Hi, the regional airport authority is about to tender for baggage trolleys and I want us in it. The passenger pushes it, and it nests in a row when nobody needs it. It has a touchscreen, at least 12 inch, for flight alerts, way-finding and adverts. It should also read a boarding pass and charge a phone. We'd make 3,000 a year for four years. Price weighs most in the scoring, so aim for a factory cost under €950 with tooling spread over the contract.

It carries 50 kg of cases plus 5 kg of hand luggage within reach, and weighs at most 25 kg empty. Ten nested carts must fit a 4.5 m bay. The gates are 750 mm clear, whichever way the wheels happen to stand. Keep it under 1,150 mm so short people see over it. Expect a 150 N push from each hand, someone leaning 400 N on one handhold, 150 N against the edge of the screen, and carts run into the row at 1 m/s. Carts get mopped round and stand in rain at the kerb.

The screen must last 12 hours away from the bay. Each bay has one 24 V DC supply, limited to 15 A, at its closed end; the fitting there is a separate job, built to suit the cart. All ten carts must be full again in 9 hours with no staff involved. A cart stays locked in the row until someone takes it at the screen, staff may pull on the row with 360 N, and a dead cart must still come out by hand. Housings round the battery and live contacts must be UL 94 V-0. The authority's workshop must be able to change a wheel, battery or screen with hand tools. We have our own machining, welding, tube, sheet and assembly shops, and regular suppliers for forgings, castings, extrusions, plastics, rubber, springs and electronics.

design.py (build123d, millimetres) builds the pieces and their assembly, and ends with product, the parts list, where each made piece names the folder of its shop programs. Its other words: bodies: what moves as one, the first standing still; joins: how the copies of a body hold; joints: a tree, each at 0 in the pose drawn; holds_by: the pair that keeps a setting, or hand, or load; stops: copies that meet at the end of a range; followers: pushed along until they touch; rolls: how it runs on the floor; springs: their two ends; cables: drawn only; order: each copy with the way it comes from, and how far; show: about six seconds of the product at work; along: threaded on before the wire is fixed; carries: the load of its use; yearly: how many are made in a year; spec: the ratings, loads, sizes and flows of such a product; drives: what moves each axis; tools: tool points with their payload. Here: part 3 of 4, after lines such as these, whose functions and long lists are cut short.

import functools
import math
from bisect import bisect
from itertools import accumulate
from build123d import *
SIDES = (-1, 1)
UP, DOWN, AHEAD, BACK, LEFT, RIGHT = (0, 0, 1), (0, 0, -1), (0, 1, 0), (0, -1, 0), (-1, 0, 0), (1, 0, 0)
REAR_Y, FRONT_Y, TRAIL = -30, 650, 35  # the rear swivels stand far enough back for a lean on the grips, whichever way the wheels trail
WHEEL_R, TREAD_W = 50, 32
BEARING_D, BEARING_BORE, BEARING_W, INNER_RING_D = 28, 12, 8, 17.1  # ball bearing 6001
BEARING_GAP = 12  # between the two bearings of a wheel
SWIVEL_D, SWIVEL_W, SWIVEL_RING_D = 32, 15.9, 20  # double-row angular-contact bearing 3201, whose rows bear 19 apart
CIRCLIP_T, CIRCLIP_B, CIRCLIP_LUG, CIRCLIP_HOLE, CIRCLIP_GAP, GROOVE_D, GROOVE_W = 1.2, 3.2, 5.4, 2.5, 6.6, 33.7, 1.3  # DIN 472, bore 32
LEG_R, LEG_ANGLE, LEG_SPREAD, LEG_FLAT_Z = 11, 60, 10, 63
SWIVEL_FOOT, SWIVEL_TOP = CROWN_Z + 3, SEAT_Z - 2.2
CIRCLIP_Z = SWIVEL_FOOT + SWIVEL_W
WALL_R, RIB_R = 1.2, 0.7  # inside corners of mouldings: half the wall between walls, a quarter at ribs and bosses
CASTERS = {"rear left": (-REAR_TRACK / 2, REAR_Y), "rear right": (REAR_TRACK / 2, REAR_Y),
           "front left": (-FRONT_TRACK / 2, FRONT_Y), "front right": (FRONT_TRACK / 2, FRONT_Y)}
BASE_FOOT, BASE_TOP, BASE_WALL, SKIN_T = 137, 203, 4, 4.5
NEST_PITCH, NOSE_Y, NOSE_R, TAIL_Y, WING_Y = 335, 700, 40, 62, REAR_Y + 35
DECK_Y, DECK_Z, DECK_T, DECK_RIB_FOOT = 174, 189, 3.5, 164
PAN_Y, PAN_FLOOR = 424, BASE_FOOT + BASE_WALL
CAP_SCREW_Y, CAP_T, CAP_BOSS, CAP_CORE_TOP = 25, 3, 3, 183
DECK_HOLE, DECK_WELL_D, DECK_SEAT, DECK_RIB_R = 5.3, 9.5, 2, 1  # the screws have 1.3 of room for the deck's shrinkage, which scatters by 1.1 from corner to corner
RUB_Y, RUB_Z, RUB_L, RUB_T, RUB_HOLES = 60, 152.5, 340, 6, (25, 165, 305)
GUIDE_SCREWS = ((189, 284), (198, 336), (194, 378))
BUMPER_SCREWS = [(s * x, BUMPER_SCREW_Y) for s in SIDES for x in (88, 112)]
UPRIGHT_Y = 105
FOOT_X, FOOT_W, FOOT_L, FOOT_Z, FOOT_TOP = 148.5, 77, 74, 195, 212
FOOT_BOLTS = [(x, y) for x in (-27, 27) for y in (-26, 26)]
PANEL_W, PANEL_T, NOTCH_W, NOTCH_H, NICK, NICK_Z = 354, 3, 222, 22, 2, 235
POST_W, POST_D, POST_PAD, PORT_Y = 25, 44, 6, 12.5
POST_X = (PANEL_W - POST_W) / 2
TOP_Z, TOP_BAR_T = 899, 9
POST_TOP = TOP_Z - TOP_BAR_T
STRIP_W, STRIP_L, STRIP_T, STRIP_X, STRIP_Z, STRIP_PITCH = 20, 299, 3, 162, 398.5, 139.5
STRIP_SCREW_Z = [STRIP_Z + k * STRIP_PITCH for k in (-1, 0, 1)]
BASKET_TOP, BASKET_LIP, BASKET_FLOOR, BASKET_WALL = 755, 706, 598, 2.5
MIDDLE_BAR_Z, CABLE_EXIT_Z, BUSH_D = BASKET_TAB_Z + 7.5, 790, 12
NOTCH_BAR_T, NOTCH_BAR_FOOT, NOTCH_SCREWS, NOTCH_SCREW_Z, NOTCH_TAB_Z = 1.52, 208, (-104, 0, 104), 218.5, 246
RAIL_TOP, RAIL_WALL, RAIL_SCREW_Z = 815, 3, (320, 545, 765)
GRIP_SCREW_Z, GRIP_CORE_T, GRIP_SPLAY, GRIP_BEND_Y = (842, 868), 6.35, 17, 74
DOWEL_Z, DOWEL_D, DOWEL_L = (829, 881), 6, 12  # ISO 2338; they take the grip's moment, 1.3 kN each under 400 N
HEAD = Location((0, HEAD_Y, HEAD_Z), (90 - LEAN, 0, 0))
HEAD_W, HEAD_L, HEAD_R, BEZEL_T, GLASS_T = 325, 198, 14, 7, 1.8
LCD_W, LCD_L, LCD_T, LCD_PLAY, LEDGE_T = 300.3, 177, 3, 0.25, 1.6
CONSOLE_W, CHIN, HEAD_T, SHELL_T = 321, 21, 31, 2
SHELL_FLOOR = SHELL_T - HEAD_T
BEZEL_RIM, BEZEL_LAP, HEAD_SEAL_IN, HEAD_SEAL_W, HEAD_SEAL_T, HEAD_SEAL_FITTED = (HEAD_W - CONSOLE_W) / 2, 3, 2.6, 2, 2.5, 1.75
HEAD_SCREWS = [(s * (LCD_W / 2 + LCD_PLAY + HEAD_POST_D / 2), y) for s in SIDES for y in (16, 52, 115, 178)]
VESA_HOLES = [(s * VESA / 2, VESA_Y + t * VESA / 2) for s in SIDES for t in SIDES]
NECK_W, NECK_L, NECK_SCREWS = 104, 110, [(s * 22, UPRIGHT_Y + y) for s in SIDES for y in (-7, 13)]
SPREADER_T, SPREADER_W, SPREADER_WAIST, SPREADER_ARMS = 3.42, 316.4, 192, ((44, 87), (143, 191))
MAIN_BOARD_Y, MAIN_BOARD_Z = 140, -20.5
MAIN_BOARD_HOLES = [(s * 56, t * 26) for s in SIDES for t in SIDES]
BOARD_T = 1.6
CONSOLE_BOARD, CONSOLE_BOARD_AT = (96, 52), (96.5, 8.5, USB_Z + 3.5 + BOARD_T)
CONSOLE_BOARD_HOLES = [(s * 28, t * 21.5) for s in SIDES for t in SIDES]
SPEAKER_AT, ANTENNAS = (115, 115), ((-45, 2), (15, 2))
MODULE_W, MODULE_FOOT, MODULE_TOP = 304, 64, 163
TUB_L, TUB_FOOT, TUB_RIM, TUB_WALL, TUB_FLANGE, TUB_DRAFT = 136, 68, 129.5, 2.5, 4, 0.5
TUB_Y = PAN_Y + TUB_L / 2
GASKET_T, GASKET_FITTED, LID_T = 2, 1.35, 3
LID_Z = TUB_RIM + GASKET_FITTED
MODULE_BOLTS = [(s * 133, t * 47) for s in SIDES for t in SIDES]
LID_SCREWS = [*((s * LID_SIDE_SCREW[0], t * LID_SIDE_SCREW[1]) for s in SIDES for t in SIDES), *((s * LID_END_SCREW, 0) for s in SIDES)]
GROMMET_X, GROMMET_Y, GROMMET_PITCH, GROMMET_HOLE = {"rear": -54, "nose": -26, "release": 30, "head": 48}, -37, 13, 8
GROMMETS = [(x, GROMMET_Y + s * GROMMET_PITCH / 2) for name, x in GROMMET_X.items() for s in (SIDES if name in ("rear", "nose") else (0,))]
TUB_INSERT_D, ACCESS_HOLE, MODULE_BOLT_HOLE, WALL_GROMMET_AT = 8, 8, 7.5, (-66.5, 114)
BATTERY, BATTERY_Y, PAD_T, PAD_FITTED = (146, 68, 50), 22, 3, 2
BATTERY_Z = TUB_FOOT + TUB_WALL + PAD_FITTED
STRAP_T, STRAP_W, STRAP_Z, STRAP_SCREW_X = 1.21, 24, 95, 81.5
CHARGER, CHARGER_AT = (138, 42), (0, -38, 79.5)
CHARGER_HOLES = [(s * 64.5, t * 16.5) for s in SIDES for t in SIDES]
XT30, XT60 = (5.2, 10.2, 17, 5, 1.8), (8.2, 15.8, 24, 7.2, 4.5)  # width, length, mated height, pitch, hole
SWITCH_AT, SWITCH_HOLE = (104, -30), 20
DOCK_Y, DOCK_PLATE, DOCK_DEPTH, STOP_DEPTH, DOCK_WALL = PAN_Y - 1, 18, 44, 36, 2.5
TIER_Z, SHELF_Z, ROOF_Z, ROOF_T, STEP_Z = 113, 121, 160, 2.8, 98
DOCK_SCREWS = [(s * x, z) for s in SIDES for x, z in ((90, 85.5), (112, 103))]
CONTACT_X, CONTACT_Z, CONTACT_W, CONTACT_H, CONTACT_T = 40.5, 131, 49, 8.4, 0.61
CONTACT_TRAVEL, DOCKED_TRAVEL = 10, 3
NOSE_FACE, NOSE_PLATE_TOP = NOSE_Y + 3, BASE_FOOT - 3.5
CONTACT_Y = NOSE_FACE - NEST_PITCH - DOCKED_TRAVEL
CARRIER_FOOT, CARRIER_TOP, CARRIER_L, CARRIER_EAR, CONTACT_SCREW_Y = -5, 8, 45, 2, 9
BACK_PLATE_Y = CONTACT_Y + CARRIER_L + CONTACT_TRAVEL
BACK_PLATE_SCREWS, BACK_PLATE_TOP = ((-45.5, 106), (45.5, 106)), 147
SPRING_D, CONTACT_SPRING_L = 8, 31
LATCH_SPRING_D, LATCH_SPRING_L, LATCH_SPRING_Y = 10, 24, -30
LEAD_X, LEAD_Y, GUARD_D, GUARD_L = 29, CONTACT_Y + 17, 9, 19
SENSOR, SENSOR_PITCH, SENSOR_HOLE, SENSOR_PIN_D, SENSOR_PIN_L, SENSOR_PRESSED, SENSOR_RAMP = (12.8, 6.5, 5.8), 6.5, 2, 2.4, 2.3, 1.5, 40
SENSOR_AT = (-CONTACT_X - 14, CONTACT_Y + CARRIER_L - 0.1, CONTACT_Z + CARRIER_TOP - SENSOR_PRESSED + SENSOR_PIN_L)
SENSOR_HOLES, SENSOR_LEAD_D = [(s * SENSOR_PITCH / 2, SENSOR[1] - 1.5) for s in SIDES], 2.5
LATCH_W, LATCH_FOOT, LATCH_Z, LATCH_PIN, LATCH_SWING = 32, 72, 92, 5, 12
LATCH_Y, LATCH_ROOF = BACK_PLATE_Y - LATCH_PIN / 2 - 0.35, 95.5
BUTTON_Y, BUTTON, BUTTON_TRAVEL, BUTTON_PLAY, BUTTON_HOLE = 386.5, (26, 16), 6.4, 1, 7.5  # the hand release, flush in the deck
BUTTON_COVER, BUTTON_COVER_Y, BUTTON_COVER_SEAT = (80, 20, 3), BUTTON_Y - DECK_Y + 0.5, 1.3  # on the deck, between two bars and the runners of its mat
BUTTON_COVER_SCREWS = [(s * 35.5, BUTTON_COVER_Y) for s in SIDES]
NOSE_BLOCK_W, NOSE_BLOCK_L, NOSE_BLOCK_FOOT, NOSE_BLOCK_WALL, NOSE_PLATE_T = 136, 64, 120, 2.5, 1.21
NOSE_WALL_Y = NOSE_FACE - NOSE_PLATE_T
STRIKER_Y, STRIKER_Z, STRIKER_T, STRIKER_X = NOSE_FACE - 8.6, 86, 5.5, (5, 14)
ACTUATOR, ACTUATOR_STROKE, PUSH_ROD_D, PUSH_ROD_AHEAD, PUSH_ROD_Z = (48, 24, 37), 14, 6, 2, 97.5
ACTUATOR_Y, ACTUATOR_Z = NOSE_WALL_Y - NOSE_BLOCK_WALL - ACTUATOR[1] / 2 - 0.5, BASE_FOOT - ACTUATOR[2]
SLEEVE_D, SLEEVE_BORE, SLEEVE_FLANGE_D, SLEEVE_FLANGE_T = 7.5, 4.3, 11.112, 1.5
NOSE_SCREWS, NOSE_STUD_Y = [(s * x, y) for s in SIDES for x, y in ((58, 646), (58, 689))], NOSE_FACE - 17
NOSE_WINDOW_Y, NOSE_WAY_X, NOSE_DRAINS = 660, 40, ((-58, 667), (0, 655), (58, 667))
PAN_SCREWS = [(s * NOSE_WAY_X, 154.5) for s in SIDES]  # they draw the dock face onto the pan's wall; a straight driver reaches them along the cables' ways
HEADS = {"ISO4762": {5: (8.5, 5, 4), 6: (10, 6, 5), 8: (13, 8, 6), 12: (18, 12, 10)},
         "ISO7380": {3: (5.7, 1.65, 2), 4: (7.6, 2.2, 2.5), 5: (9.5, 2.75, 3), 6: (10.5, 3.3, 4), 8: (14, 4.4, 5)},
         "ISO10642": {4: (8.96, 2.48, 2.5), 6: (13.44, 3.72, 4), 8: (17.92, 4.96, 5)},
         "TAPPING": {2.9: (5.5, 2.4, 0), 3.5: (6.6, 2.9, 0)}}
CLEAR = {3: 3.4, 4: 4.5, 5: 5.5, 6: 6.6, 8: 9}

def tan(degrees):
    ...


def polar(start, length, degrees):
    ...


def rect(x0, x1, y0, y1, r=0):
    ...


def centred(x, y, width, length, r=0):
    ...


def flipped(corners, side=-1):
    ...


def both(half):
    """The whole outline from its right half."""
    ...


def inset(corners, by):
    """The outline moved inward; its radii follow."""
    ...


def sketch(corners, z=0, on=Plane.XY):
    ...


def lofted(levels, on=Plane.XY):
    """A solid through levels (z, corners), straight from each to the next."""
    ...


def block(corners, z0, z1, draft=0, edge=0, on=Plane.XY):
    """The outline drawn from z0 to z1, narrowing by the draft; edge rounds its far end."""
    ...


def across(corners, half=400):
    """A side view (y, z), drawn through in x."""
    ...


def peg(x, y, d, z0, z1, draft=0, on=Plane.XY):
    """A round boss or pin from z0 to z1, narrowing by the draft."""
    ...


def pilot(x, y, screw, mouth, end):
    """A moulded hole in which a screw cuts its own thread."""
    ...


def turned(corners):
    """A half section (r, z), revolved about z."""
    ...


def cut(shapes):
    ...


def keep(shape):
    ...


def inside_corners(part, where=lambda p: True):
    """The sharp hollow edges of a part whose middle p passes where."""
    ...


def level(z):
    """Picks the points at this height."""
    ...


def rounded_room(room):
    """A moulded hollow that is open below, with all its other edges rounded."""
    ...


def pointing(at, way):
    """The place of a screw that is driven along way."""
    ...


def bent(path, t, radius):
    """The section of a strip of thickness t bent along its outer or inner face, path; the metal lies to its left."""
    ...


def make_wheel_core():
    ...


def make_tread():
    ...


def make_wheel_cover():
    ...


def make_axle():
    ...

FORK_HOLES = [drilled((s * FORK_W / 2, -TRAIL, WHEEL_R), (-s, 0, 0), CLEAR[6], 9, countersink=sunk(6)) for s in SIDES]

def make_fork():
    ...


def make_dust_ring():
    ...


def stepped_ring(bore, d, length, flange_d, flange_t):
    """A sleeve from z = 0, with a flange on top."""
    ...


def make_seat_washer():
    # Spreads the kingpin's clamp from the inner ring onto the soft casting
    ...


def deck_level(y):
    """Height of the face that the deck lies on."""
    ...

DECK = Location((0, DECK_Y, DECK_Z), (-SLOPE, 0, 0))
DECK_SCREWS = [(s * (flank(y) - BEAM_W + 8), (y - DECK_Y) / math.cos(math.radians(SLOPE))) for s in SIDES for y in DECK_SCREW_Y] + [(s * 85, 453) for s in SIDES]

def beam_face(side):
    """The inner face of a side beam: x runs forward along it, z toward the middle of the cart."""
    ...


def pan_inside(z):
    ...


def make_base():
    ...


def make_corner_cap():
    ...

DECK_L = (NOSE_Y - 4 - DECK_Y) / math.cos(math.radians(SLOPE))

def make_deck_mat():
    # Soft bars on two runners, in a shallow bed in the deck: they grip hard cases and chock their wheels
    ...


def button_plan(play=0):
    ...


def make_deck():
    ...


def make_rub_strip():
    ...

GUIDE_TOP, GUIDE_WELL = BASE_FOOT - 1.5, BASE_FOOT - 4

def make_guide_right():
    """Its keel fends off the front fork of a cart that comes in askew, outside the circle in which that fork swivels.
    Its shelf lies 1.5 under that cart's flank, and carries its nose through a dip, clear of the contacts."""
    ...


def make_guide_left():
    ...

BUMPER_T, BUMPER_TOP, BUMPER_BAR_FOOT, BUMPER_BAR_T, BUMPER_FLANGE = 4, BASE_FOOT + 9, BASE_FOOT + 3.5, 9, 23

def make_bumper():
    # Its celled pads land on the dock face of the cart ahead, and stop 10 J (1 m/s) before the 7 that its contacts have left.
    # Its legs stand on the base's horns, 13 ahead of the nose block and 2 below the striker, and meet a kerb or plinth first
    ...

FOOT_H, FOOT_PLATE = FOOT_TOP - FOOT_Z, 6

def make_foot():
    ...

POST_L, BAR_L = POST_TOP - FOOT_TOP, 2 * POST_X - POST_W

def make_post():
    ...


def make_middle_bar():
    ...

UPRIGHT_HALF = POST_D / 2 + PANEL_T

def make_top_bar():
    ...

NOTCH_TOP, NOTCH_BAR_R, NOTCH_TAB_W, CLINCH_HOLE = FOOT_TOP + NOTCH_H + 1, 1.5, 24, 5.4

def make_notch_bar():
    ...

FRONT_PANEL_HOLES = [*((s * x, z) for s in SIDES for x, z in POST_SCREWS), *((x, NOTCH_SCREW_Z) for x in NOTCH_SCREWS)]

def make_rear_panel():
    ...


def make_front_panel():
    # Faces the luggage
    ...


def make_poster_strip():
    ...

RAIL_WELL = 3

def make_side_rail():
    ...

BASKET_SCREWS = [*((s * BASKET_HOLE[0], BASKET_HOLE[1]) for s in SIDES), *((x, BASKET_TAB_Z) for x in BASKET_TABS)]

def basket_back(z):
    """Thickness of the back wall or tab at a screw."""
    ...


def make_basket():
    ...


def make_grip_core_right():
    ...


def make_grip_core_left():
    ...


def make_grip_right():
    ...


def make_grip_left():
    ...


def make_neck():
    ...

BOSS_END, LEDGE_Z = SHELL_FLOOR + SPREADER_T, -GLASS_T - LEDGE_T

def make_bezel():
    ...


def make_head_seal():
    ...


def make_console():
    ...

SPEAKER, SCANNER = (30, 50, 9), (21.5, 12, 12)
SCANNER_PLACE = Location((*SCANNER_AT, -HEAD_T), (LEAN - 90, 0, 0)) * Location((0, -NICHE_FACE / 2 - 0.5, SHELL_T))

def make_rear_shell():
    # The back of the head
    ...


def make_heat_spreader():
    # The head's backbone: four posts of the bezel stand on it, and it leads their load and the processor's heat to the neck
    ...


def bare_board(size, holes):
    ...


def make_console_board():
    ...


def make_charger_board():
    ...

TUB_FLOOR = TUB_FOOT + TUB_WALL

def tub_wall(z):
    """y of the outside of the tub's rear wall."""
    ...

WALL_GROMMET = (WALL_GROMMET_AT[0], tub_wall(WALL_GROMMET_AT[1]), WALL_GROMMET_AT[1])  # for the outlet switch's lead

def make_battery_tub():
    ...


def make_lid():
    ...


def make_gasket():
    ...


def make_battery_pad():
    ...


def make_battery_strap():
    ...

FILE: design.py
def make_back_plate():
    # Seats the contact springs, ends the carriers' travel, and shuts in the latch's trunnions and the outlet switch
    with BuildPart() as plate:
        add(block(both([(26, 75, 3), (54, 98, 6), (66, 122, 6), (66, BACK_PLATE_TOP, 3)]), 0, -DOCK_WALL, 2))
        add(block(centred(0, BASE_FOOT + 2, 124, 2.5), -1, BACK_PLATE_Y - PAN_Y + 0.25, 3))  # should the carriers ever bottom, this rib lands on the base
        add(block(centred(SENSOR_AT[0], SENSOR_AT[2] + SENSOR[1] / 2, SENSOR[0] - 2, 2), 0, BACK_PLATE_Y - SENSOR_AT[1] - SENSOR[2] / 2, 1))
        # Ribs that lead the next cart's push on the latch to the screws
        add([block(centred(0, z, length, 2.5), -1, -7.5, 0.6) for z, length in ((99, 98), (106, 78), (113, 112))])
        add([block(centred(s * (LATCH_W / 2 + 2.6), 96, 2.5, 38), -1, -7.3, 0.6) for s in SIDES])
        cut(block(rect(-LATCH_W / 2 - 0.6, LATCH_W / 2 + 0.6, 70, LATCH_ROOF + 1, 1), -DOCK_WALL - 1, 1))
        add([peg(s * CONTACT_X, CONTACT_Z + 2, 4.4, 0, 5, 3) for s in SIDES])
        cut([peg(x, z, 3.3, 1, -DOCK_WALL - 1) for x, z in BACK_PLATE_SCREWS])
    return plate.part


TONGUE_H, CONTACT_R, CONTACT_LEGS = CONTACT_H / 2 - CONTACT_T, 2.6, (8, 20)
SPRING_SEAT = CARRIER_L + CONTACT_TRAVEL - CONTACT_SPRING_L
CARRIER_ROOT = SPRING_SEAT - 2.5


def make_contact_carrier():
    """y = 0 is the contact's face, z = 0 its middle."""
    w, root = CONTACT_W / 2, CARRIER_ROOT
    with BuildPart() as carrier:
        add(block(both([(w, 0), (w, CARRIER_L - CARRIER_EAR, 0.4), (w + 2.5, CARRIER_L - CARRIER_EAR), (w + 2.5, CARRIER_L)]), CARRIER_FOOT, CARRIER_TOP, 0.5))
        keep(across([(CONTACT_T, -TONGUE_H, CONTACT_R), (root + 0.1, -TONGUE_H, RIB_R), (root, CARRIER_FOOT - 1), (CARRIER_L + 1, CARRIER_FOOT - 1),
                     (CARRIER_L + 1, CARRIER_TOP + 1), (root + 0.1, CARRIER_TOP + 1), (root, TONGUE_H, WALL_R), (CONTACT_T, TONGUE_H, CONTACT_R)], 40))  # the tongue that the strip is bent round
        trough = block(rect(-SPRING_D / 2 - 0.3, SPRING_D / 2 + 0.3, SPRING_SEAT, CARRIER_L + 2), 2 - SPRING_D / 2 - 0.3, CARRIER_TOP + 1, -0.5)
        cut(trough.fillet(0.4, trough.edges()))  # for the spring, whose wire seats in its corners
        for s in SIDES:
            cut(block(flipped(rect(7, w - 2.5, root + 2.5, CARRIER_L - 2.5, 2), s), CARRIER_FOOT - 1, CARRIER_TOP - 2.5, 1, WALL_R))
            cut(rounded_room(block(flipped(rect(1.1, w - 2.5, 3.6, root - 0.8), s), CARRIER_FOOT - 1, TONGUE_H - 2.5, 1) - peg(0, CONTACT_SCREW_Y, 6, TONGUE_H, CARRIER_FOOT - 2, 1)))
        knee = (CARRIER_L, CARRIER_TOP - SENSOR_PRESSED - 0.5)
        cut(across([polar(knee, 1, -SENSOR_RAMP), polar(knee, 5, 180 - SENSOR_RAMP), (CARRIER_L + 1, CARRIER_TOP + 2)], w - 4))  # ramp for the outlet switch
        cut(pilot(0, CONTACT_SCREW_Y, 2.9, TONGUE_H, -TONGUE_H - 1))
    return carrier.part


CONTACT_PATH = [(CONTACT_LEGS[1], CONTACT_H / 2), (0, CONTACT_H / 2), (0, -CONTACT_H / 2), (CONTACT_LEGS[0], -CONTACT_H / 2)]


def make_contact_strip():
    with BuildPart() as strip:
        extrude(sketch(bent(CONTACT_PATH, CONTACT_T, CONTACT_R), on=Plane.YZ), CONTACT_W / 2, both=True)
        cut(peg(0, CONTACT_SCREW_Y, 3.2, 0, CONTACT_H))
    return strip.part


LATCH_CEILING = MODULE_FOOT + 3.2 + LATCH_SPRING_L - LATCH_Z
HOOK_PLAY, HOOK_CREST, HOOK_VALLEY, LEAD_IN = 0.75, 3, STRIKER_Z - LATCH_Z - 2.5, 35
LATCH_WALL, VALLEY_R, CHEEK_T, CHEEK_TAPER = 2.4, 3, 3.6, (-42, -28)  # the cheeks carry the pull past the valley, and thin down to the wall where they land on the floor
HOOK_Y, LATCH_NOSE, LATCH_TAIL, LATCH_PARTING = STRIKER_Y - NEST_PITCH - HOOK_PLAY - LATCH_Y, -81, 4.5, 13
LATCH_LIP = HOOK_CREST - (HOOK_Y - 1 - LATCH_NOSE) * tan(LEAD_IN)


# The striker goes in over the lead-in with 4 N, and the contact springs add 11 N. The hook bites 8.5, of which the next cart's nose can lift 2.7.
# Its face is upright and below the trunnions, so a pull draws it shut: a row of twelve takes 110 N to stop, and a tug is 360 N.
def latch_body(wall):
    """About its trunnions. From the tail: the stop, the valley in which the striker rests, the hook, its narrow crest and the lead-in."""
    w, stop, foot = LATCH_W / 2 - wall, LATCH_ROOF - LATCH_Z, LATCH_FOOT - LATCH_Z - 2 * wall
    side = [(LATCH_NOSE + 0.05 - 0.15 * wall, foot), (LATCH_TAIL - 0.3 + 0.2 * wall, foot), (LATCH_TAIL, 0), (LATCH_TAIL - 0.1, stop - 0.6), (-26, stop), (-41.5, stop), (-44, HOOK_VALLEY, VALLEY_R), (HOOK_Y, HOOK_VALLEY, 1),
            (HOOK_Y - 0.12, HOOK_CREST + 0.6, 0 if wall else 0.6), (LATCH_NOSE + 0.15, LATCH_LIP), *([] if wall else [(LATCH_NOSE, LATCH_NOSE * tan(LATCH_PARTING))])]
    parting = Plane.XY.rotated((LATCH_PARTING, 0, 0))
    cheek = LATCH_W / 2 - CHEEK_T * wall / LATCH_WALL
    plan = both([(cheek, -95), (cheek, CHEEK_TAPER[0]), (w, CHEEK_TAPER[1]), (w, 20)]) if wall else rect(-w, w, -95, 20)
    lower = [(-26, inset(plan, -0.3))] if wall else [(-26, inset(plan, 0.3)), (0, plan)]
    return lofted([*lower, (19, inset(plan, 0.22))], parting) & across(inset(side, wall), 40)


def make_latch():
    foot = LATCH_FOOT - LATCH_Z
    with BuildPart() as latch:
        add(latch_body(0))
        # The release of the next cart lands on this rib, which stands between the prongs of its striker
        add(across([(LATCH_NOSE + 0.5, LATCH_LIP - 1), (LATCH_NOSE + 0.6, LATCH_LIP + 1), (HOOK_Y - 11, HOOK_CREST, 3), (HOOK_Y - 1, HOOK_CREST), (HOOK_Y - 1, LATCH_LIP - 1)], 5)
            & block(rect(-1.6, 1.6, LATCH_NOSE - 3, -40), LATCH_LIP - 1, 12, 1))
        cut(rounded_room(latch_body(LATCH_WALL)))
        add(block(centred(0, LATCH_SPRING_Y, LATCH_SPRING_D + 1, LATCH_SPRING_D + 1, 5), LATCH_CEILING + 2.4, LATCH_CEILING, 3))
        fillet(inside_corners(latch.part, lambda p: p.Y > HOOK_Y), RIB_R)
        add([block(centred(0, LATCH_SPRING_Y, *size), LATCH_CEILING, LATCH_CEILING - 10, 2) for size in ((7.6, 2.2), (2.2, 7.6))])  # guides the spring
        cut(across([(-30, foot), (-30, foot - 3), (8, foot - 3), (8, -8)], 40))
        add([peg(0, 0, LATCH_PIN, s * (LATCH_W / 2 - 1), s * (LATCH_W / 2 + 4.5), on=Plane.YZ) for s in SIDES])
        fillet(inside_corners(latch.part, lambda p: abs(p.X) > LATCH_W / 2 - 1), 0.5)  # within the play beside the lugs
    return latch.part


BUTTON_FOOT, BUTTON_WALL = ROOF_Z - 0.2 + BUTTON_TRAVEL, 2.2


def button_cap(wall):
    return block(button_plan(-wall), BUTTON_FOOT, DECK_Z, 1) & block(rect(-50, 50, 0, DECK_L), -20, DECK_T - wall).moved(DECK)


def make_release_button():
    # Stands on the latch. A thumb on it (10 N) frees the cart behind with no power in either; its stem runs down before the dock face's middle rib
    tip, root, ear = LATCH_ROOF, deck_level(BUTTON_Y) + 2, deck_level(BUTTON_Y + 1.2) - BUTTON_PLAY
    with BuildPart() as button:
        add([button_cap(0), block(centred(0, BUTTON_Y, BUTTON[0] + 9, 2.4), BUTTON_FOOT, ear, 1)])  # its ears keep it under the deck
        cut(button_cap(BUTTON_WALL))
        add(block(centred(0, BUTTON_Y, 3.6, 10), root, tip - 1, 0.52) & across([(BUTTON_Y - 3.2, root), (BUTTON_Y - 2.45, tip, 2.4), (BUTTON_Y + 2.45, tip, 2.4), (BUTTON_Y + 3.2, root)], 5))
    return button.part


def make_button_cover():
    # Keeps passengers off the release button; staff open it with a key for pinned sockets
    width, length, high = BUTTON_COVER
    with BuildPart() as cover:
        add(block(centred(0, 0, width, length, 2), 0, high, 1, 0.5))
        cut(block(centred(0, 0, BUTTON[0] + 1.6, BUTTON[1] + 1.6, 6), 0, BUTTON_COVER_SEAT, 1))  # room for the button's play
        for x, _ in BUTTON_COVER_SCREWS:
            cut([peg(x, 0, CLEAR[3], -1, high), peg(x, 0, 6.2, BUTTON_COVER_SEAT, high + 1, -1)])
    return cover.part


NOSE_PLATE_R, NOSE_TAB_W, NOSE_PLATE_FOOT = 1.2, 24, NOSE_BLOCK_FOOT + 3
NOSE_PLAN = rect(-NOSE_BLOCK_W / 2, NOSE_BLOCK_W / 2, NOSE_WALL_Y - NOSE_BLOCK_L, NOSE_WALL_Y, 3)
TOWER_FLOOR_T, PULL_RIB_H, PULL_RIB_RAMP = 3.2, 7, 10  # the tower's floor and two ribs bear the striker's moment
TOWER_FOOT = ACTUATOR_Z - TOWER_FLOOR_T


def tower_plan(wall, r=0.5):
    return centred(0, ACTUATOR_Y, ACTUATOR[0] + 1 + 2 * wall, ACTUATOR[1] + 1 + 2 * wall, r + wall)


def make_nose_block():
    # Carries the nose contacts, the release actuator, and the striker that the latch of the cart ahead holds
    wall, floor, back = NOSE_BLOCK_WALL, NOSE_BLOCK_FOOT + NOSE_BLOCK_WALL, NOSE_WALL_Y - NOSE_BLOCK_L
    bevel = across([(STRIKER_Y - 1, STRIKER_Z), (STRIKER_Y + 0.6, STRIKER_Z), polar((STRIKER_Y + 0.6, STRIKER_Z), 25, LEAD_IN), (STRIKER_Y - 1, TOWER_FOOT + 2)])
    (x0, y0, r), (x1, y1) = tower_plan(wall - 0.1)[1], inset(NOSE_PLAN, wall)[2][:2]
    room = both([(x1, back + wall, 1.6), (x1, y1, 1.6), (x0, y1, 1.6), (x0, y0, r)])  # it runs round the actuator's tower
    haunch = across([(back, floor), (back, floor + PULL_RIB_H), (y0 - PULL_RIB_RAMP, floor + PULL_RIB_H, 10), (y0 + 1, BASE_FOOT - 1), (y0 + 1, floor)])  # low under the leads, high at the tower
    with BuildPart() as nose:
        add([block(NOSE_PLAN, BASE_FOOT, NOSE_BLOCK_FOOT, 0.5, 1.5), block(inset(tower_plan(wall), 0.15), NOSE_BLOCK_FOOT + 2, TOWER_FOOT, 0.5, 1.2)])
        fillet(inside_corners(nose.part), WALL_R)
        # Two chisel prongs: the latch snaps up behind their edge, and has no flat to rest under
        add([block(flipped(rect(*STRIKER_X, STRIKER_Y, STRIKER_Y + STRIKER_T), s), TOWER_FOOT, STRIKER_Z, 0.5) & bevel for s in SIDES])
        fillet(inside_corners(nose.part, lambda p: p.Z < ACTUATOR_Z and p.Y < STRIKER_Y + 1), WALL_R)  # their roots, on the side that the pull stretches
        cut(block(room, BASE_FOOT, floor, 0.5, WALL_R))
        add([block(centred(s * (ACTUATOR[0] / 2 - 2), (back + ACTUATOR_Y) / 2, 2.4, ACTUATOR_Y - back - 3), floor, BASE_FOOT, 0.5) & haunch for s in SIDES])  # ribs lead the striker's pull to the rear screws
        for x, y in NOSE_SCREWS:
            side = math.copysign(1, x)
            wall_x, wall_y = NOSE_BLOCK_W / 2 - 1.5, back + 1.5 if y < NOSE_WINDOW_Y else NOSE_WALL_Y - 1.5
            add(peg(x, y, 7.6, floor - 0.5, BASE_FOOT, 0.6))
            add([block(web, floor, BASE_FOOT - 1.5, 0.6) for web in (rect(*sorted((x, side * wall_x)), y - 1.1, y + 1.1), rect(x - 1.1, x + 1.1, *sorted((y, wall_y))))])
        fillet(inside_corners(nose.part, lambda p: NOSE_BLOCK_FOOT < p.Z < BASE_FOOT - 2), RIB_R)
        add(block(rect(2 - NOSE_BLOCK_W / 2, NOSE_BLOCK_W / 2 - 2, NOSE_WALL_Y - 2, NOSE_FACE - 0.2), BASE_FOOT, NOSE_PLATE_TOP + 0.6, 1))  # this lip stands between the contacts and the casting
        fillet(inside_corners(nose.part, level(NOSE_PLATE_TOP + 0.6)), 0.6)
        cut([block(tower_plan(0, 3), BASE_FOOT, ACTUATOR_Z, 0.5, 0.3), block(centred(0, ACTUATOR_Y - ACTUATOR[1] / 2, 6, 10), BASE_FOOT, BASE_FOOT - 8, 2, WALL_R)])
        cut([pilot(x, y, 3.5, BASE_FOOT, floor + 0.5) for x, y in NOSE_SCREWS])
        cut([peg(s * CONTACT_X, NOSE_STUD_Y, SLEEVE_D + 0.3, NOSE_BLOCK_FOOT - 1, floor + 0.5) for s in SIDES])
        cut([peg(x, y, 5, NOSE_BLOCK_FOOT - 1, floor + 0.5) for x, y in NOSE_DRAINS])
        cut(peg(0, ACTUATOR_Y + PUSH_ROD_AHEAD, PUSH_ROD_D + 1, TOWER_FOOT - 1, ACTUATOR_Z + 1))
    return nose.part


NOSE_PLATE_PATH = [(NOSE_STUD_Y - 7, NOSE_BLOCK_FOOT - NOSE_PLATE_T), (NOSE_FACE, NOSE_BLOCK_FOOT - NOSE_PLATE_T), (NOSE_FACE, NOSE_PLATE_TOP)]


def make_nose_contact():
    # Meets the sprung contact of the cart ahead
    with BuildPart() as plate:
        extrude(sketch(bent(NOSE_PLATE_PATH, NOSE_PLATE_T, NOSE_PLATE_R), on=Plane.YZ), CONTACT_W / 2, both=True)
        cut([block(flipped(rect(NOSE_TAB_W / 2, CONTACT_W, NOSE_STUD_Y - 10, NOSE_FACE + 1), s), NOSE_BLOCK_FOOT - 3, NOSE_PLATE_FOOT) for s in SIDES])  # its tab lies beside the tower
        cut(peg(0, NOSE_STUD_Y, CLEAR[4], NOSE_BLOCK_FOOT - 3, NOSE_BLOCK_FOOT + 1))
    return plate.part


def make_terminal_sleeve():
    # Carries the bus current and the screw's clamp through the nose block's floor, metal on metal
    return stepped_ring(SLEEVE_BORE, SLEEVE_D, NOSE_BLOCK_WALL, SLEEVE_FLANGE_D, SLEEVE_FLANGE_T)


def tube(outer, inner, length, z=0):
    with BuildPart() as ring:
        with BuildSketch(Plane.XY.offset(z)):
            Circle(outer / 2)
            Circle(inner / 2, mode=Mode.SUBTRACT)
        extrude(amount=length)
    return ring.part


CONTACT_WIRE, LATCH_WIRE = 0.7, 0.8


def make_contact_spring():
    return tube(SPRING_D, SPRING_D - 2 * CONTACT_WIRE, CONTACT_SPRING_L)


def make_latch_spring():
    return tube(LATCH_SPRING_D, LATCH_SPRING_D - 2 * LATCH_WIRE, LATCH_SPRING_L)


# ---- Bought ----

def make_screw(name):
    """A standard screw, named as "ISO7380 M4x10" or "TAPPING 2.9x9.5"."""
    kind, size = name.split()
    d, length = map(float, size.lstrip("M").split("x"))
    (head, high, key), r = HEADS[kind][d], d / 2
    tip = [(0, -length), (0.2 * r, -length), (r, 0.8 * d - length)] if kind == "TAPPING" else [(0, -length), (0.8 * r, -length), (r, 0.1 * d - length)]
    crown = {"ISO4762": [(r, 0), (head / 2, 0), (head / 2, 0.9 * high), (head / 2 - 0.1 * high, high)],
             "ISO7380": [(r, 0), (head / 2, 0), (head / 2, 0.15 * high), (0.45 * head, 0.4 * high), (0.2 * head, high)],
             "ISO10642": [(r, -high), (head / 2, 0)],
             "TAPPING": [(r, 0), (head / 2, 0), (head / 2, 0.55 * high), (0.33 * head, high)]}[kind]
    top = crown[-1][1]
    with BuildPart() as screw:
        revolve(sketch([*tip, *crown, (0, top)], on=Plane.XZ), Axis.Z)
        with BuildSketch(Plane.XY.offset(top)):
            if key:
                RegularPolygon(key / 2, 6, major_radius=False)
            else:
                Rectangle(d, 0.22 * d)
                Rectangle(0.22 * d, d)
        extrude(amount=-0.55 * high, mode=Mode.SUBTRACT)
    return screw.part


def make_flange_nut():
    # DIN 6923 M12, drawn without the teeth under its flange
    with BuildPart() as nut:
        with BuildSketch():
            RegularPolygon(9, 6, major_radius=False)
        extrude(amount=12)
        keep(turned([(0, 0), (13, 0), (13, 9.4), (8.5, 12), (0, 12)]))
        add(turned([(0, 0), (13, 0), (13, 1.8), (8.9, 3.6), (0, 3.6)]))
        cut(peg(0, 0, 12, 0, 12))
    return nut.part


def make_lock_nut():
    """ISO 10511 M4."""
    with BuildPart() as nut:
        with BuildSketch():
            RegularPolygon(3.5, 6, major_radius=False)
        extrude(amount=3.2)
        add(turned([(0, 3.2), (3.3, 3.2), (3.3, 4.5), (2.8, 5), (0, 5)]))
        cut(peg(0, 0, 4, 0, 5))
    return nut.part


def make_clinch_nut():
    with BuildPart() as nut:
        revolve(sketch([(2, -0.9), (CLINCH_HOLE / 2, -0.9), (CLINCH_HOLE / 2, 0), (3.95, 0), (3.95, 2), (2, 2)], on=Plane.XZ), Axis.Z)
    return nut.part


def make_circlip():
    r = GROOVE_D / 2
    reach, aside = r - CIRCLIP_LUG + CIRCLIP_HOLE, CIRCLIP_GAP / 2 + CIRCLIP_HOLE
    eyes = [(s * aside, -math.sqrt(reach ** 2 - aside ** 2)) for s in SIDES]
    with BuildPart() as ring:
        with BuildSketch():
            Circle(r)
            with Locations((0, -0.2 * CIRCLIP_B)):
                Circle(r - 0.8 * CIRCLIP_B, mode=Mode.SUBTRACT)
            with Locations(*eyes):
                Circle(CIRCLIP_HOLE)
                Circle(CIRCLIP_HOLE / 2, mode=Mode.SUBTRACT)
            Rectangle(CIRCLIP_GAP - 0.2, 2 * r, align=(Align.CENTER, Align.MAX), mode=Mode.SUBTRACT)
        extrude(amount=CIRCLIP_T)
    return ring.part


def make_dowel():
    with BuildPart() as dowel:
        Cylinder(DOWEL_D / 2, DOWEL_L, align=(Align.CENTER, Align.CENTER, Align.MIN))
        chamfer(dowel.edges().filter_by(GeomType.CIRCLE), 0.6)
    return dowel.part


def make_grommet():
    # Its pierced skin stretches round one lead
    r = GROMMET_HOLE / 2
    with BuildPart() as grommet:
        revolve(sketch([(2.5, 1.5), (r + 1.8, 1.5, 0.8), (r + 1.8, 0), (r, 0), (r, -LID_T), (r + 0.7, -LID_T), (r - 0.8, -LID_T - 3), (1.5, -LID_T - 3), (1.5, -LID_T - 2.4), (2.5, -LID_T - 2)], on=Plane.XZ), Axis.Z)
    return grommet.part


def make_blind_grommet():
    r = ACCESS_HOLE / 2 + 0.35  # its waist is squeezed in the hole
    with BuildPart() as grommet:
        revolve(sketch([(0, 1.5), (r + 1.5, 1.5, 0.8), (r + 1.5, 0), (r, 0), (r, -TUB_WALL), (r + 0.5, -TUB_WALL), (r - 1.1, -TUB_WALL - 3), (2, -TUB_WALL - 3), (2.4, 0), (0, 0)], on=Plane.XZ), Axis.Z)
    return grommet.part


def make_wall_grommet():
    with BuildPart() as grommet:
        add(make_blind_grommet())
        cut(peg(0, 0, SENSOR_LEAD_D, -1, 2))
    return grommet.part


def make_bush(d, panel, length, slit=True):
    """A nylon bush that snaps into a hole of diameter d."""
    r, wall = d / 2 - 0.05, 0.8
    with BuildPart() as bush:
        revolve(sketch([(r - wall, 1), (r + 1.5, 1), (r + 1.5, 0), (r, 0), (r, -panel), (r + 0.45, -panel), (r, -panel - 1.5), (r - 0.2, -length), (r - wall, -length)], on=Plane.XZ), Axis.Z)
        if slit:
            cut([block(centred(0, 0, *size), -0.5, -length) for size in ((1, d + 2), (d + 2, 1))])
    return bush.part


RING_TERMINAL_BARE_HOLE = 4.3  # hole in the palm
RING_TERMINAL_BARE_B = 8  # palm width
RING_TERMINAL_BARE_T = 1.6  # palm thickness
RING_TERMINAL_BARE_L = 18  # length overall
RING_TERMINAL_BARE_TUBE = 4.2  # tube diameter
RING_TERMINAL_BARE_INNER = 2.6  # tube bore
RING_TERMINAL_BARE_BARREL = 7  # tube length for the crimp


def make_ring_terminal_bare_lug():
    end = RING_TERMINAL_BARE_L - RING_TERMINAL_BARE_B / 2
    with BuildPart() as lug:
        with BuildSketch():
            Circle(RING_TERMINAL_BARE_B / 2)
            with Locations((RING_TERMINAL_BARE_B / 4, 0)):
                Rectangle(RING_TERMINAL_BARE_B / 2 + 0.2, RING_TERMINAL_BARE_B)
            Circle(RING_TERMINAL_BARE_HOLE / 2, mode=Mode.SUBTRACT)
        extrude(amount=RING_TERMINAL_BARE_T)
        with BuildSketch(Plane.YZ.offset(RING_TERMINAL_BARE_B / 2)):  # the flat palm opens into the tube
            with Locations((0, RING_TERMINAL_BARE_T / 2)):
                RectangleRounded(RING_TERMINAL_BARE_B, RING_TERMINAL_BARE_T, 0.2 * RING_TERMINAL_BARE_T)
        with BuildSketch(Plane.YZ.offset(end - RING_TERMINAL_BARE_BARREL)):
            with Locations((0, RING_TERMINAL_BARE_TUBE / 2)):
                RectangleRounded(RING_TERMINAL_BARE_TUBE, RING_TERMINAL_BARE_TUBE, RING_TERMINAL_BARE_TUBE / 2 - 0.02)  # as good as round
        loft()
        with BuildSketch(Plane.YZ.offset(end - RING_TERMINAL_BARE_BARREL)):
            with Locations((0, RING_TERMINAL_BARE_TUBE / 2)):
                Circle(RING_TERMINAL_BARE_TUBE / 2)
        extrude(amount=RING_TERMINAL_BARE_BARREL)
        with BuildSketch(Plane.YZ.offset(end)):
            with Locations((0, RING_TERMINAL_BARE_TUBE / 2)):
                Circle(RING_TERMINAL_BARE_INNER / 2)
        extrude(amount=-RING_TERMINAL_BARE_BARREL, mode=Mode.SUBTRACT)
        with Locations((end - RING_TERMINAL_BARE_BARREL + 1.3, 0, RING_TERMINAL_BARE_TUBE)):
            Cylinder(0.8, RING_TERMINAL_BARE_TUBE, mode=Mode.SUBTRACT)  # to see that the wire is home
    return lug.part


def make_lead_guard():
    """A snap-in bush with a spiral tail, which keeps the positive lead from chafing."""
    r, wire = GUARD_D / 2, 0.9
    with BuildPart() as guard:
        add(make_bush(GUARD_D, ROOF_T, ROOF_T + 2, slit=False))
        coil = Edge.make_helix(3.2, GUARD_L - ROOF_T - 1.5, r - 0.75, (0, 0, 0.5 - GUARD_L))
        sweep(Face(Wire.make_circle(wire / 2, Plane(coil @ 0, z_dir=coil % 0))), coil, is_frenet=True)
    return guard.part


def slab(width, length, high, r):
    with BuildPart() as piece:
        with BuildSketch():
            RectangleRounded(width, length, r)
        extrude(amount=high)
    return piece.part


def make_battery():
    with BuildPart() as battery:
        Box(*BATTERY, align=(Align.CENTER, Align.CENTER, Align.MIN))
        fillet(battery.edges(), 4)
    return battery.part


def make_speaker():
    with BuildPart() as speaker:
        add(slab(*SPEAKER, 2))
        cut(block(centred(0, 0, SPEAKER[0] - 6, SPEAKER[1] - 5, 8), 0, 1))
    return speaker.part


def make_scanner():
    with BuildPart() as scanner:
        add(slab(*SCANNER, 1))
        cut([peg(x, 0.5, d, 0, 1.5) for x, d in ((0, 5), (-6, 3.5), (6, 3.5))])
    return scanner.part


CHIP_T = 1.6


def make_main_board():
    with BuildPart() as board:
        add(bare_board((120, 60), MAIN_BOARD_HOLES))
        add(block(centred(0, 0, 20, 20), 0, -CHIP_T))  # processor
        add([block(centred(x, y, w, l), BOARD_T, BOARD_T + h) for x, y, w, l, h in
             ((0, 0, 44, 30, 2.5), (-38, 12, 14, 14, 2), (0, 25, 26, 5, 2), (30, 25, 12, 5, 2), *((x, -24, 12, 6, 5) for x in (-42, -24, 24, 42)))])  # shields and sockets
    return board.part


def make_plug(size):
    """An XT30 or XT60 socket with its plug in; the cut corners key it."""
    w, l, key = size[0] / 2, size[1] / 2, 0.3 * size[0]
    with BuildPart() as plug:
        extrude(sketch([(-w, l), (-w, key - l), (key - w, -l), (w - key, -l), (w, key - l), (w, l)]), size[2], dir=UP)
    return plug.part


# In-line plugs, mated: length along x, width, height. The small halves, 5.8 x 7.8, are on the head's leads and on the post cable's lower end, and pass the bushes
BUS_PLUG, HEAD_PLUG, RELEASE_PLUG, CLIP_T = (XT60[2], XT60[1], XT60[0]), (26, 10, 8), (22, 8, 6), 1


def make_line_plug(length, width, high):
    """A mated pair in a self-adhesive clip."""
    with BuildPart() as plug:
        add(block(centred(0, 0, 14, width + 5, 1.5), 0, CLIP_T))
        add([block(centred(0, s * (width / 2 + 0.5), 8, 1), CLIP_T, CLIP_T + high) for s in SIDES])
        add(block(rect(-length / 2, length / 6, -width / 2, width / 2), CLIP_T, CLIP_T + high))
        add(block(rect(length / 6, length / 2, 1.1 - width / 2, width / 2 - 1.1), CLIP_T + 1.1, CLIP_T + high - 1.1))
    return plug.part


RACK_D, RACK_L, RACK_SEAT = 9, 18, 2.5


def make_actuator_case():
    # Motor, gears and return spring are inside the sealed unit, and are left out
    with BuildPart() as case:
        add(slab(*ACTUATOR, 3))
        cut([peg(0, PUSH_ROD_AHEAD, RACK_D + 0.2, RACK_SEAT, RACK_SEAT + ACTUATOR_STROKE + RACK_L), peg(0, PUSH_ROD_AHEAD, PUSH_ROD_D + 0.2, 0, RACK_SEAT)])
    return case.part


def make_actuator_rod():
    tip, rack = PUSH_ROD_Z - ACTUATOR_Z, RACK_SEAT + ACTUATOR_STROKE
    with BuildPart() as rod:
        revolve(sketch([(0, tip), (PUSH_ROD_D / 2, tip, 1), (PUSH_ROD_D / 2, rack), (RACK_D / 2, rack), (RACK_D / 2, rack + RACK_L), (0, rack + RACK_L)], on=Plane.XZ), Axis.Z)
    return rod.part


def make_sensor_case():
    """Its plunger points down from z = 0."""
    length, high, thick = SENSOR
    with BuildPart() as case:
        add(slab(length, thick, high, 0.4))
        cut([peg(0, 0, SENSOR_PIN_D + 0.1, 0, SENSOR_PIN_L + 1), *[peg(x, z, SENSOR_HOLE, -thick, thick, on=Plane.XZ) for x, z in SENSOR_HOLES]])
    return case.part


def make_sensor_plunger():
    r = SENSOR_PIN_D / 2
    with BuildPart() as plunger:
        revolve(sketch([(0, -SENSOR_PIN_L), (r, -SENSOR_PIN_L, r - 0.05), (r, 1.2), (0, 1.2)], on=Plane.XZ), Axis.Z)
    return plunger.part


SWITCH_BALL, SWITCH_DEPTH, SWITCH_TABS, SWITCH_TIP = 16.6, 14, (-3.5, 3.5), 10


def make_switch_body():
    r = SWITCH_HOLE / 2 - 0.15
    with BuildPart() as body:
        revolve(sketch([(0, 2), (11.5, 2, 1), (11.5, 0), (r, 0), (r, -SWITCH_DEPTH), (0, -SWITCH_DEPTH)], on=Plane.XZ), Axis.Z)
        for s in SIDES:  # sprung wings
            extrude(sketch(flipped([(r - 1, -TUB_WALL), (r + 0.15, -TUB_WALL), (r + 0.8, -TUB_WALL - 0.4), (r - 0.2, 1 - SWITCH_DEPTH), (r - 1, 1 - SWITCH_DEPTH)], s), on=Plane.XZ), 2, both=True)
        Sphere(SWITCH_BALL / 2 + 0.2, mode=Mode.SUBTRACT)
        add([block(centred(0, y, 4.8, 0.8), -SWITCH_DEPTH, -SWITCH_DEPTH - 8) for y in SWITCH_TABS])
    return body.part


def make_switch_rocker():
    r = SWITCH_BALL / 2
    with BuildPart() as rocker:
        Sphere(r)
        keep(across([(-r - 1, -r / 2), (r + 1, -r / 2), (r + 1, 3.4), (0, 1.8), (-r - 1, 3.4)], 10).rotate(Axis.X, SWITCH_TIP))
    return rocker.part


# ---- Places ----

def at(x=0, y=0, z=0):
    return Location((x, y, z))


def copies(name, *numbers):
    """Names of copies: the first n, or those listed in a tuple or range."""
    return [f"{name}-{k}" for k in (range(1, numbers[0] + 1) if isinstance(numbers[0], int) else numbers[0])]


SWIVELS = [at(x, y) for x, y in CASTERS.values()]
AXLES = [swivel * Location((0, -TRAIL, WHEEL_R), (0, 90, 0)) for swivel in SWIVELS]
COVERS = [swivel * Plane((0, -TRAIL, WHEEL_R), x_dir=(0, *polar((0, 0), 1, LEG_ANGLE)), z_dir=(s, 0, 0)).location for swivel in SWIVELS for s in SIDES]
SWIVEL_BEARINGS = [swivel * at(z=SWIVEL_FOOT) for swivel in SWIVELS]
WHEEL_BEARINGS = [axle * at(z=z) for axle in AXLES for z in (-BEARING_GAP / 2 - BEARING_W, BEARING_GAP / 2)]
REAR_FACE, FRONT_FACE = UPRIGHT_Y - UPRIGHT_HALF, UPRIGHT_Y + UPRIGHT_HALF
TUB = at(y=TUB_Y)
CONTACTS = [at(s * CONTACT_X, CONTACT_Y, CONTACT_Z) for s in SIDES]
LATCH = at(0, LATCH_Y, LATCH_Z)
CHARGER_PLACE = TUB * at(*CHARGER_AT)
CONSOLE_PLACE = HEAD * Location(CONSOLE_BOARD_AT, (0, 180, 0))
SWITCH = TUB * Location((*SWITCH_AT, TUB_FOOT), (180, 0, 0))
SEAL_D, SEAL_T = 7.5, 0.8
DOCK_SEATS = [TUB * pointing((x, tub_wall(z - SEAL_D / 2) + TUB_WALL, z), BACK) for x, z in DOCK_SCREWS]
TERMINAL_Z = NOSE_BLOCK_FOOT + NOSE_BLOCK_WALL + SLEEVE_FLANGE_T
RELEASE = at(0, ACTUATOR_Y + PUSH_ROD_AHEAD, ACTUATOR_Z)
# The module, the nose, the upright and the head are each wired and closed on the bench, and meet in these plugs
LINE_PLUGS = {"rear": (at(-92, 463, PAN_FLOOR), BUS_PLUG), "nose": (Location((-NOSE_WAY_X, 625, PAN_FLOOR), (0, 0, 90)), BUS_PLUG),
              "head": (at(92, 463, PAN_FLOOR), HEAD_PLUG), "neck": (Plane((70, REAR_FACE + PANEL_T, 830), x_dir=LEFT, z_dir=AHEAD).location, HEAD_PLUG),
              "release": (Location((NOSE_WAY_X, 625, PAN_FLOOR), (0, 0, 90)), RELEASE_PLUG)}


# All machine screws have a locking patch, and the cover screws a pin in their sockets, which their standard names leave out
SCREWS = {
    "Kingpin": ("ISO4762 M12x40", [pointing((x, y, SWIVEL_FOOT), UP) for x, y in CASTERS.values()]),
    "Axle screw": ("ISO10642 M6x16", [swivel * pointing(hole["at"], hole["along"]) for swivel in SWIVELS for hole in FORK_HOLES]),
    "Deck screw": ("ISO7380 M4x10", [DECK * at(x, y, DECK_SEAT) for x, y in DECK_SCREWS]),
    "Cover screw": ("ISO7380 M3x6", [DECK * at(x, y, DECK_T + BUTTON_COVER_SEAT) for x, y in BUTTON_COVER_SCREWS]),
    "Cap screw": ("ISO10642 M4x12", [swivel * at(0, CAP_SCREW_Y, BASE_TOP + CAP_T) for swivel in SWIVELS[:2]]),
    "Rub strip screw": ("ISO10642 M4x12", [beam_face(s).location * at(x, 0, RUB_T) for s in SIDES for x in RUB_HOLES]),
    "Guide screw": ("ISO7380 M5x14", [pointing((s * x, y, GUIDE_WELL), UP) for s in SIDES for x, y in GUIDE_SCREWS]),
    "Bumper screw": ("ISO7380 M4x10", [pointing((x, y, BASE_FOOT - BUMPER_T), UP) for x, y in BUMPER_SCREWS]),
    "Nose block screw": ("TAPPING 3.5x13", [at(x, y, PAN_FLOOR) for x, y in NOSE_SCREWS]),
    "Nose contact screw": ("ISO7380 M4x14", [pointing((s * CONTACT_X, NOSE_STUD_Y, NOSE_BLOCK_FOOT - NOSE_PLATE_T), UP) for s in SIDES]),
    "Module bolt": ("ISO7380 M6x20", [TUB * at(x, y, PAN_FLOOR) for x, y in MODULE_BOLTS]),

    "Lid screw": ("TAPPING 2.9x13", [TUB * at(x, y, LID_Z + LID_T) for x, y in LID_SCREWS]),
    "Strap screw": ("TAPPING 3.5x13", [TUB * at(s * STRAP_SCREW_X, BATTERY_Y, STRAP_Z + STRAP_T) for s in SIDES]),
    "Charger screw": ("TAPPING 2.9x9.5", [CHARGER_PLACE * at(x, y, BOARD_T) for x, y in CHARGER_HOLES]),
    "Dock screw": ("TAPPING 3.5x13", [seat * at(z=SEAL_T) for seat in DOCK_SEATS]),
    "Pan screw": ("TAPPING 3.5x13", [pointing((x, pan_inside(z - HEADS["TAPPING"][3.5][0] / 2), z), BACK) for x, z in PAN_SCREWS]),
    "Back plate screw": ("TAPPING 2.9x9.5", [pointing((x, BACK_PLATE_Y + DOCK_WALL, z), BACK) for x, z in BACK_PLATE_SCREWS]),
    "Contact screw": ("TAPPING 2.9x6.5", [contact * at(0, CONTACT_SCREW_Y, CONTACT_H / 2) for contact in CONTACTS]),
    "Foot bolt": ("ISO7380 M6x14", [pointing((s * FOOT_X + x, UPRIGHT_Y + y, FOOT_Z - SKIN_T), UP) for s in SIDES for x, y in FOOT_BOLTS]),
    "Post screw": ("ISO4762 M8x25", [pointing((s * POST_X, UPRIGHT_Y + t * PORT_Y, FOOT_TOP - FOOT_PLATE), UP) for s in SIDES for t in SIDES]),
    "Middle bar screw": ("ISO7380 M8x40", [pointing((s * PANEL_W / 2, UPRIGHT_Y + t * PORT_Y, MIDDLE_BAR_Z), (-s, 0, 0)) for s in SIDES for t in SIDES]),
    "Top bar screw": ("ISO10642 M8x30", [at(s * POST_X, UPRIGHT_Y + t * PORT_Y, TOP_Z) for s in SIDES for t in SIDES]),
    "Notch bar screw": ("ISO7380 M4x8", [pointing((s * (BAR_L / 2 - NOTCH_BAR_T), UPRIGHT_Y, NOTCH_TAB_Z), (s, 0, 0)) for s in SIDES]),
    "Grip screw": ("ISO4762 M6x12", [pointing((s * (PANEL_W / 2 - POST_PAD), UPRIGHT_Y, z), (s, 0, 0)) for s in SIDES for z in GRIP_SCREW_Z]),
    "Rail screw": ("ISO7380 M4x8", [pointing((s * (PANEL_W / 2 + RAIL_WELL), UPRIGHT_Y, z), (-s, 0, 0)) for s in SIDES for z in RAIL_SCREW_Z]),
    "Strip screw": ("ISO10642 M4x12", [pointing((s * STRIP_X, REAR_FACE - STRIP_T, z), AHEAD) for s in SIDES for z in STRIP_SCREW_Z]),
    "Basket screw": ("ISO7380 M4x12", [pointing((x, REAR_FACE - basket_back(z + math.copysign(3.8, BASKET_FLOOR - z)), z), AHEAD) for x, z in BASKET_SCREWS]),
    "Front panel screw": ("ISO7380 M4x8", [pointing((x, FRONT_FACE, z), BACK) for x, z in FRONT_PANEL_HOLES]),
    "Neck screw": ("ISO4762 M5x16", [pointing((x, y, POST_TOP), UP) for x, y in NECK_SCREWS]),
    "Head screw": ("ISO7380 M4x12", [HEAD * at(x, y, SHELL_FLOOR + SPREADER_T) for x, y in VESA_HOLES]),
    "Shell screw": ("ISO7380 M3x12", [HEAD * pointing((x, y, -HEAD_T), UP) for x, y in HEAD_SCREWS]),
    "Main board screw": ("TAPPING 2.9x9.5", [HEAD * at(x, MAIN_BOARD_Y + y, MAIN_BOARD_Z + BOARD_T) for x, y in MAIN_BOARD_HOLES]),
    "Console board screw": ("TAPPING 2.9x9.5", [CONSOLE_PLACE * at(x, y, BOARD_T) for x, y in CONSOLE_BOARD_HOLES]),
}


def placed(shape, places):
    return [place * shape for place in places]


def screws(name):
    return placed(make_screw(SCREWS[name][0]), SCREWS[name][1])


if __name__ == "__main__":
    assembly = Compound(children=[
        at() * make_base(),  # Base-1
        DECK * make_deck(),  # Deck-1
        DECK * make_deck_mat(),  # Deck mat-1
        DECK * at(0, BUTTON_COVER_Y, DECK_T) * make_button_cover(),  # Button cover-1
        *placed(tube(4, 3, 6, -6), [DECK * at(x, y, DECK_T) for x, y in BUTTON_COVER_SCREWS]),  # Cover insert
        *placed(make_corner_cap(), [swivel * at(z=BASE_TOP) for swivel in SWIVELS[:2]]),  # Corner cap
        *placed(make_rub_strip(), [beam_face(s).location for s in SIDES]),  # Rub strip
        at() * make_guide_left(),  # Nesting guide left-1
        at() * make_guide_right(),  # Nesting guide right-1
        at() * make_bumper(),  # Bumper-1
        *placed(make_fork(), SWIVELS),  # Fork
        *placed(make_dust_ring(), SWIVELS),  # Dust ring
        *screws("Kingpin"),  # Kingpin
        *placed(make_circlip(), [swivel * at(z=CIRCLIP_Z) for swivel in SWIVELS]),  # Swivel circlip
        *placed(make_seat_washer(), [swivel * at(z=CIRCLIP_Z) for swivel in SWIVELS]),  # Seat washer
        *placed(make_flange_nut(), [swivel * at(z=BASE_FOOT) for swivel in SWIVELS]),  # Kingpin nut
        *placed(tube(SWIVEL_RING_D, BEARING_BORE, SWIVEL_W), SWIVEL_BEARINGS),  # Swivel bearing inner ring
        *placed(tube(SWIVEL_D, SWIVEL_RING_D + 0.1, SWIVEL_W), SWIVEL_BEARINGS),  # Swivel bearing outer ring
        *placed(make_wheel_core(), AXLES),  # Wheel core
        *placed(make_tread(), AXLES),  # Tread
        *placed(make_axle(), AXLES),  # Axle
        *placed(make_wheel_cover(), COVERS),  # Wheel cover
        *placed(tube(INNER_RING_D, BEARING_BORE, BEARING_W), WHEEL_BEARINGS),  # Wheel bearing inner ring
        *placed(tube(BEARING_D, INNER_RING_D + 0.1, BEARING_W), WHEEL_BEARINGS),  # Wheel bearing outer ring
        *placed(make_foot(), [Location((s * FOOT_X, UPRIGHT_Y, FOOT_Z), (0, 0, 90 - 90 * s)) for s in SIDES]),  # Foot
        *placed(make_post(), [Location((s * POST_X, UPRIGHT_Y, FOOT_TOP), (0, 0, 90 - 90 * s)) for s in SIDES]),  # Post
        Location((0, UPRIGHT_Y, MIDDLE_BAR_Z), (0, 90, 0)) * make_middle_bar(),  # Middle bar-1
        at(0, UPRIGHT_Y, POST_TOP) * make_top_bar(),  # Top bar-1
        at(0, UPRIGHT_Y) * make_notch_bar(),  # Notch bar-1
        *placed(make_clinch_nut(), [pointing((x, UPRIGHT_Y + POST_D / 2 - NOTCH_BAR_T, NOTCH_SCREW_Z), AHEAD) for x in NOTCH_SCREWS]),  # Clinch nut
        pointing((POST_X, UPRIGHT_Y, FOOT_Z - SKIN_T), UP) * make_bush(BUSH_D, SKIN_T, 24),  # Foot bush-1
        pointing((BAR_L / 2, UPRIGHT_Y, CABLE_EXIT_Z), RIGHT) * make_bush(BUSH_D, POST_PAD, 8),  # Post bush-1
        pointing((0, UPRIGHT_Y + 3, POST_TOP), UP) * make_bush(BUSH_D, TOP_BAR_T, 18),  # Neck bush-1
        Location((0, REAR_FACE + PANEL_T, 0), (90, 0, 0)) * make_rear_panel(),  # Rear panel-1
        Location((0, FRONT_FACE, 0), (90, 0, 0)) * make_front_panel(),  # Front panel-1
        *placed(make_poster_strip(), [Location((s * STRIP_X, REAR_FACE, STRIP_Z), (90, 0, 90 - 90 * s)) for s in SIDES]),  # Poster strip
        *placed(make_side_rail(), [Plane((s * PANEL_W / 2, UPRIGHT_Y, 0), x_dir=(0, s, 0), z_dir=(s, 0, 0)).location for s in SIDES]),  # Side rail
        at(y=REAR_FACE) * make_basket(),  # Basket-1
        *placed(make_dowel(), [pointing((s * (PANEL_W / 2 - POST_PAD), UPRIGHT_Y, z), (-s, 0, 0)) for s in SIDES for z in DOWEL_Z]),  # Grip dowel
        at() * make_grip_core_left(),  # Grip core left-1
        at() * make_grip_core_right(),  # Grip core right-1
        at() * make_grip_left(),  # Grip left-1
        at() * make_grip_right(),  # Grip right-1
        HEAD * make_neck(),  # Neck-1
        HEAD * make_rear_shell(),  # Rear shell-1
        HEAD * at(z=SHELL_FLOOR) * make_heat_spreader(),  # Heat spreader-1
        HEAD * at(0, MAIN_BOARD_Y, SHELL_FLOOR + SPREADER_T) * slab(20, 20, MAIN_BOARD_Z - CHIP_T - SHELL_FLOOR - SPREADER_T, 1),  # Thermal pad-1
        HEAD * at(0, MAIN_BOARD_Y, MAIN_BOARD_Z) * make_main_board(),  # Main board-1
        *placed(make_speaker(), [HEAD * at(s * SPEAKER_AT[0], SPEAKER_AT[1], SHELL_FLOOR) for s in SIDES]),  # Speaker
        HEAD * SCANNER_PLACE * make_scanner(),  # Scanner-1
        *placed(slab(32, 10, 0.8, 1), [HEAD * at(x, y, SHELL_FLOOR) for x, y in ANTENNAS]),  # Antenna
        HEAD * make_console(),  # Console-1
        CONSOLE_PLACE * make_console_board(),  # Console board-1
        HEAD * make_bezel(),  # Bezel-1
        HEAD * at(z=HEAD_SEAL_FITTED - HEAD_SEAL_T - BEZEL_T) * make_head_seal(),  # Head seal-1
        *placed(tube(4, 3, 6, -6), [HEAD * pointing((x, y, BOSS_END), UP) for x, y in HEAD_SCREWS]),  # Bezel insert
        HEAD * at(0, HEAD_L / 2, LEDGE_Z - LCD_T) * slab(LCD_W, LCD_L, LCD_T, 0.5),  # LCD panel-1
        HEAD * at(0, HEAD_L / 2, -GLASS_T) * slab(HEAD_W - 4.4, HEAD_L - 4.4, GLASS_T, HEAD_R - 2.2),  # Cover glass-1
        TUB * make_battery_tub(),  # Battery tub-1
        *placed(tube(TUB_INSERT_D, 6, 10, -10), [TUB * at(x, y, TUB_RIM) for x, y in MODULE_BOLTS]),  # Tub insert
        TUB * at(z=(TUB_RIM + LID_Z - GASKET_T) / 2) * make_gasket(),  # Gasket-1
        *placed(tube(SEAL_D, 3.5, SEAL_T), DOCK_SEATS),  # Sealing washer
        *placed(make_blind_grommet(), [TUB * pointing((x, -tub_wall(z), z), BACK) for x, z in DOCK_SCREWS]),  # Blind grommet
        TUB * pointing(WALL_GROMMET, AHEAD) * make_wall_grommet(),  # Wall grommet-1
        TUB * make_lid(),  # Lid-1
        *placed(make_grommet(), [TUB * at(x, y, LID_Z + LID_T) for x, y in GROMMETS]),  # Grommet
        TUB * at(0, BATTERY_Y, TUB_FLOOR) * make_battery_pad(),  # Battery pad-1
        TUB * at(0, BATTERY_Y, BATTERY_Z) * make_battery(),  # Battery-1
        TUB * at(0, BATTERY_Y) * make_battery_strap(),  # Battery strap-1
        CHARGER_PLACE * make_charger_board(),  # Charger board-1
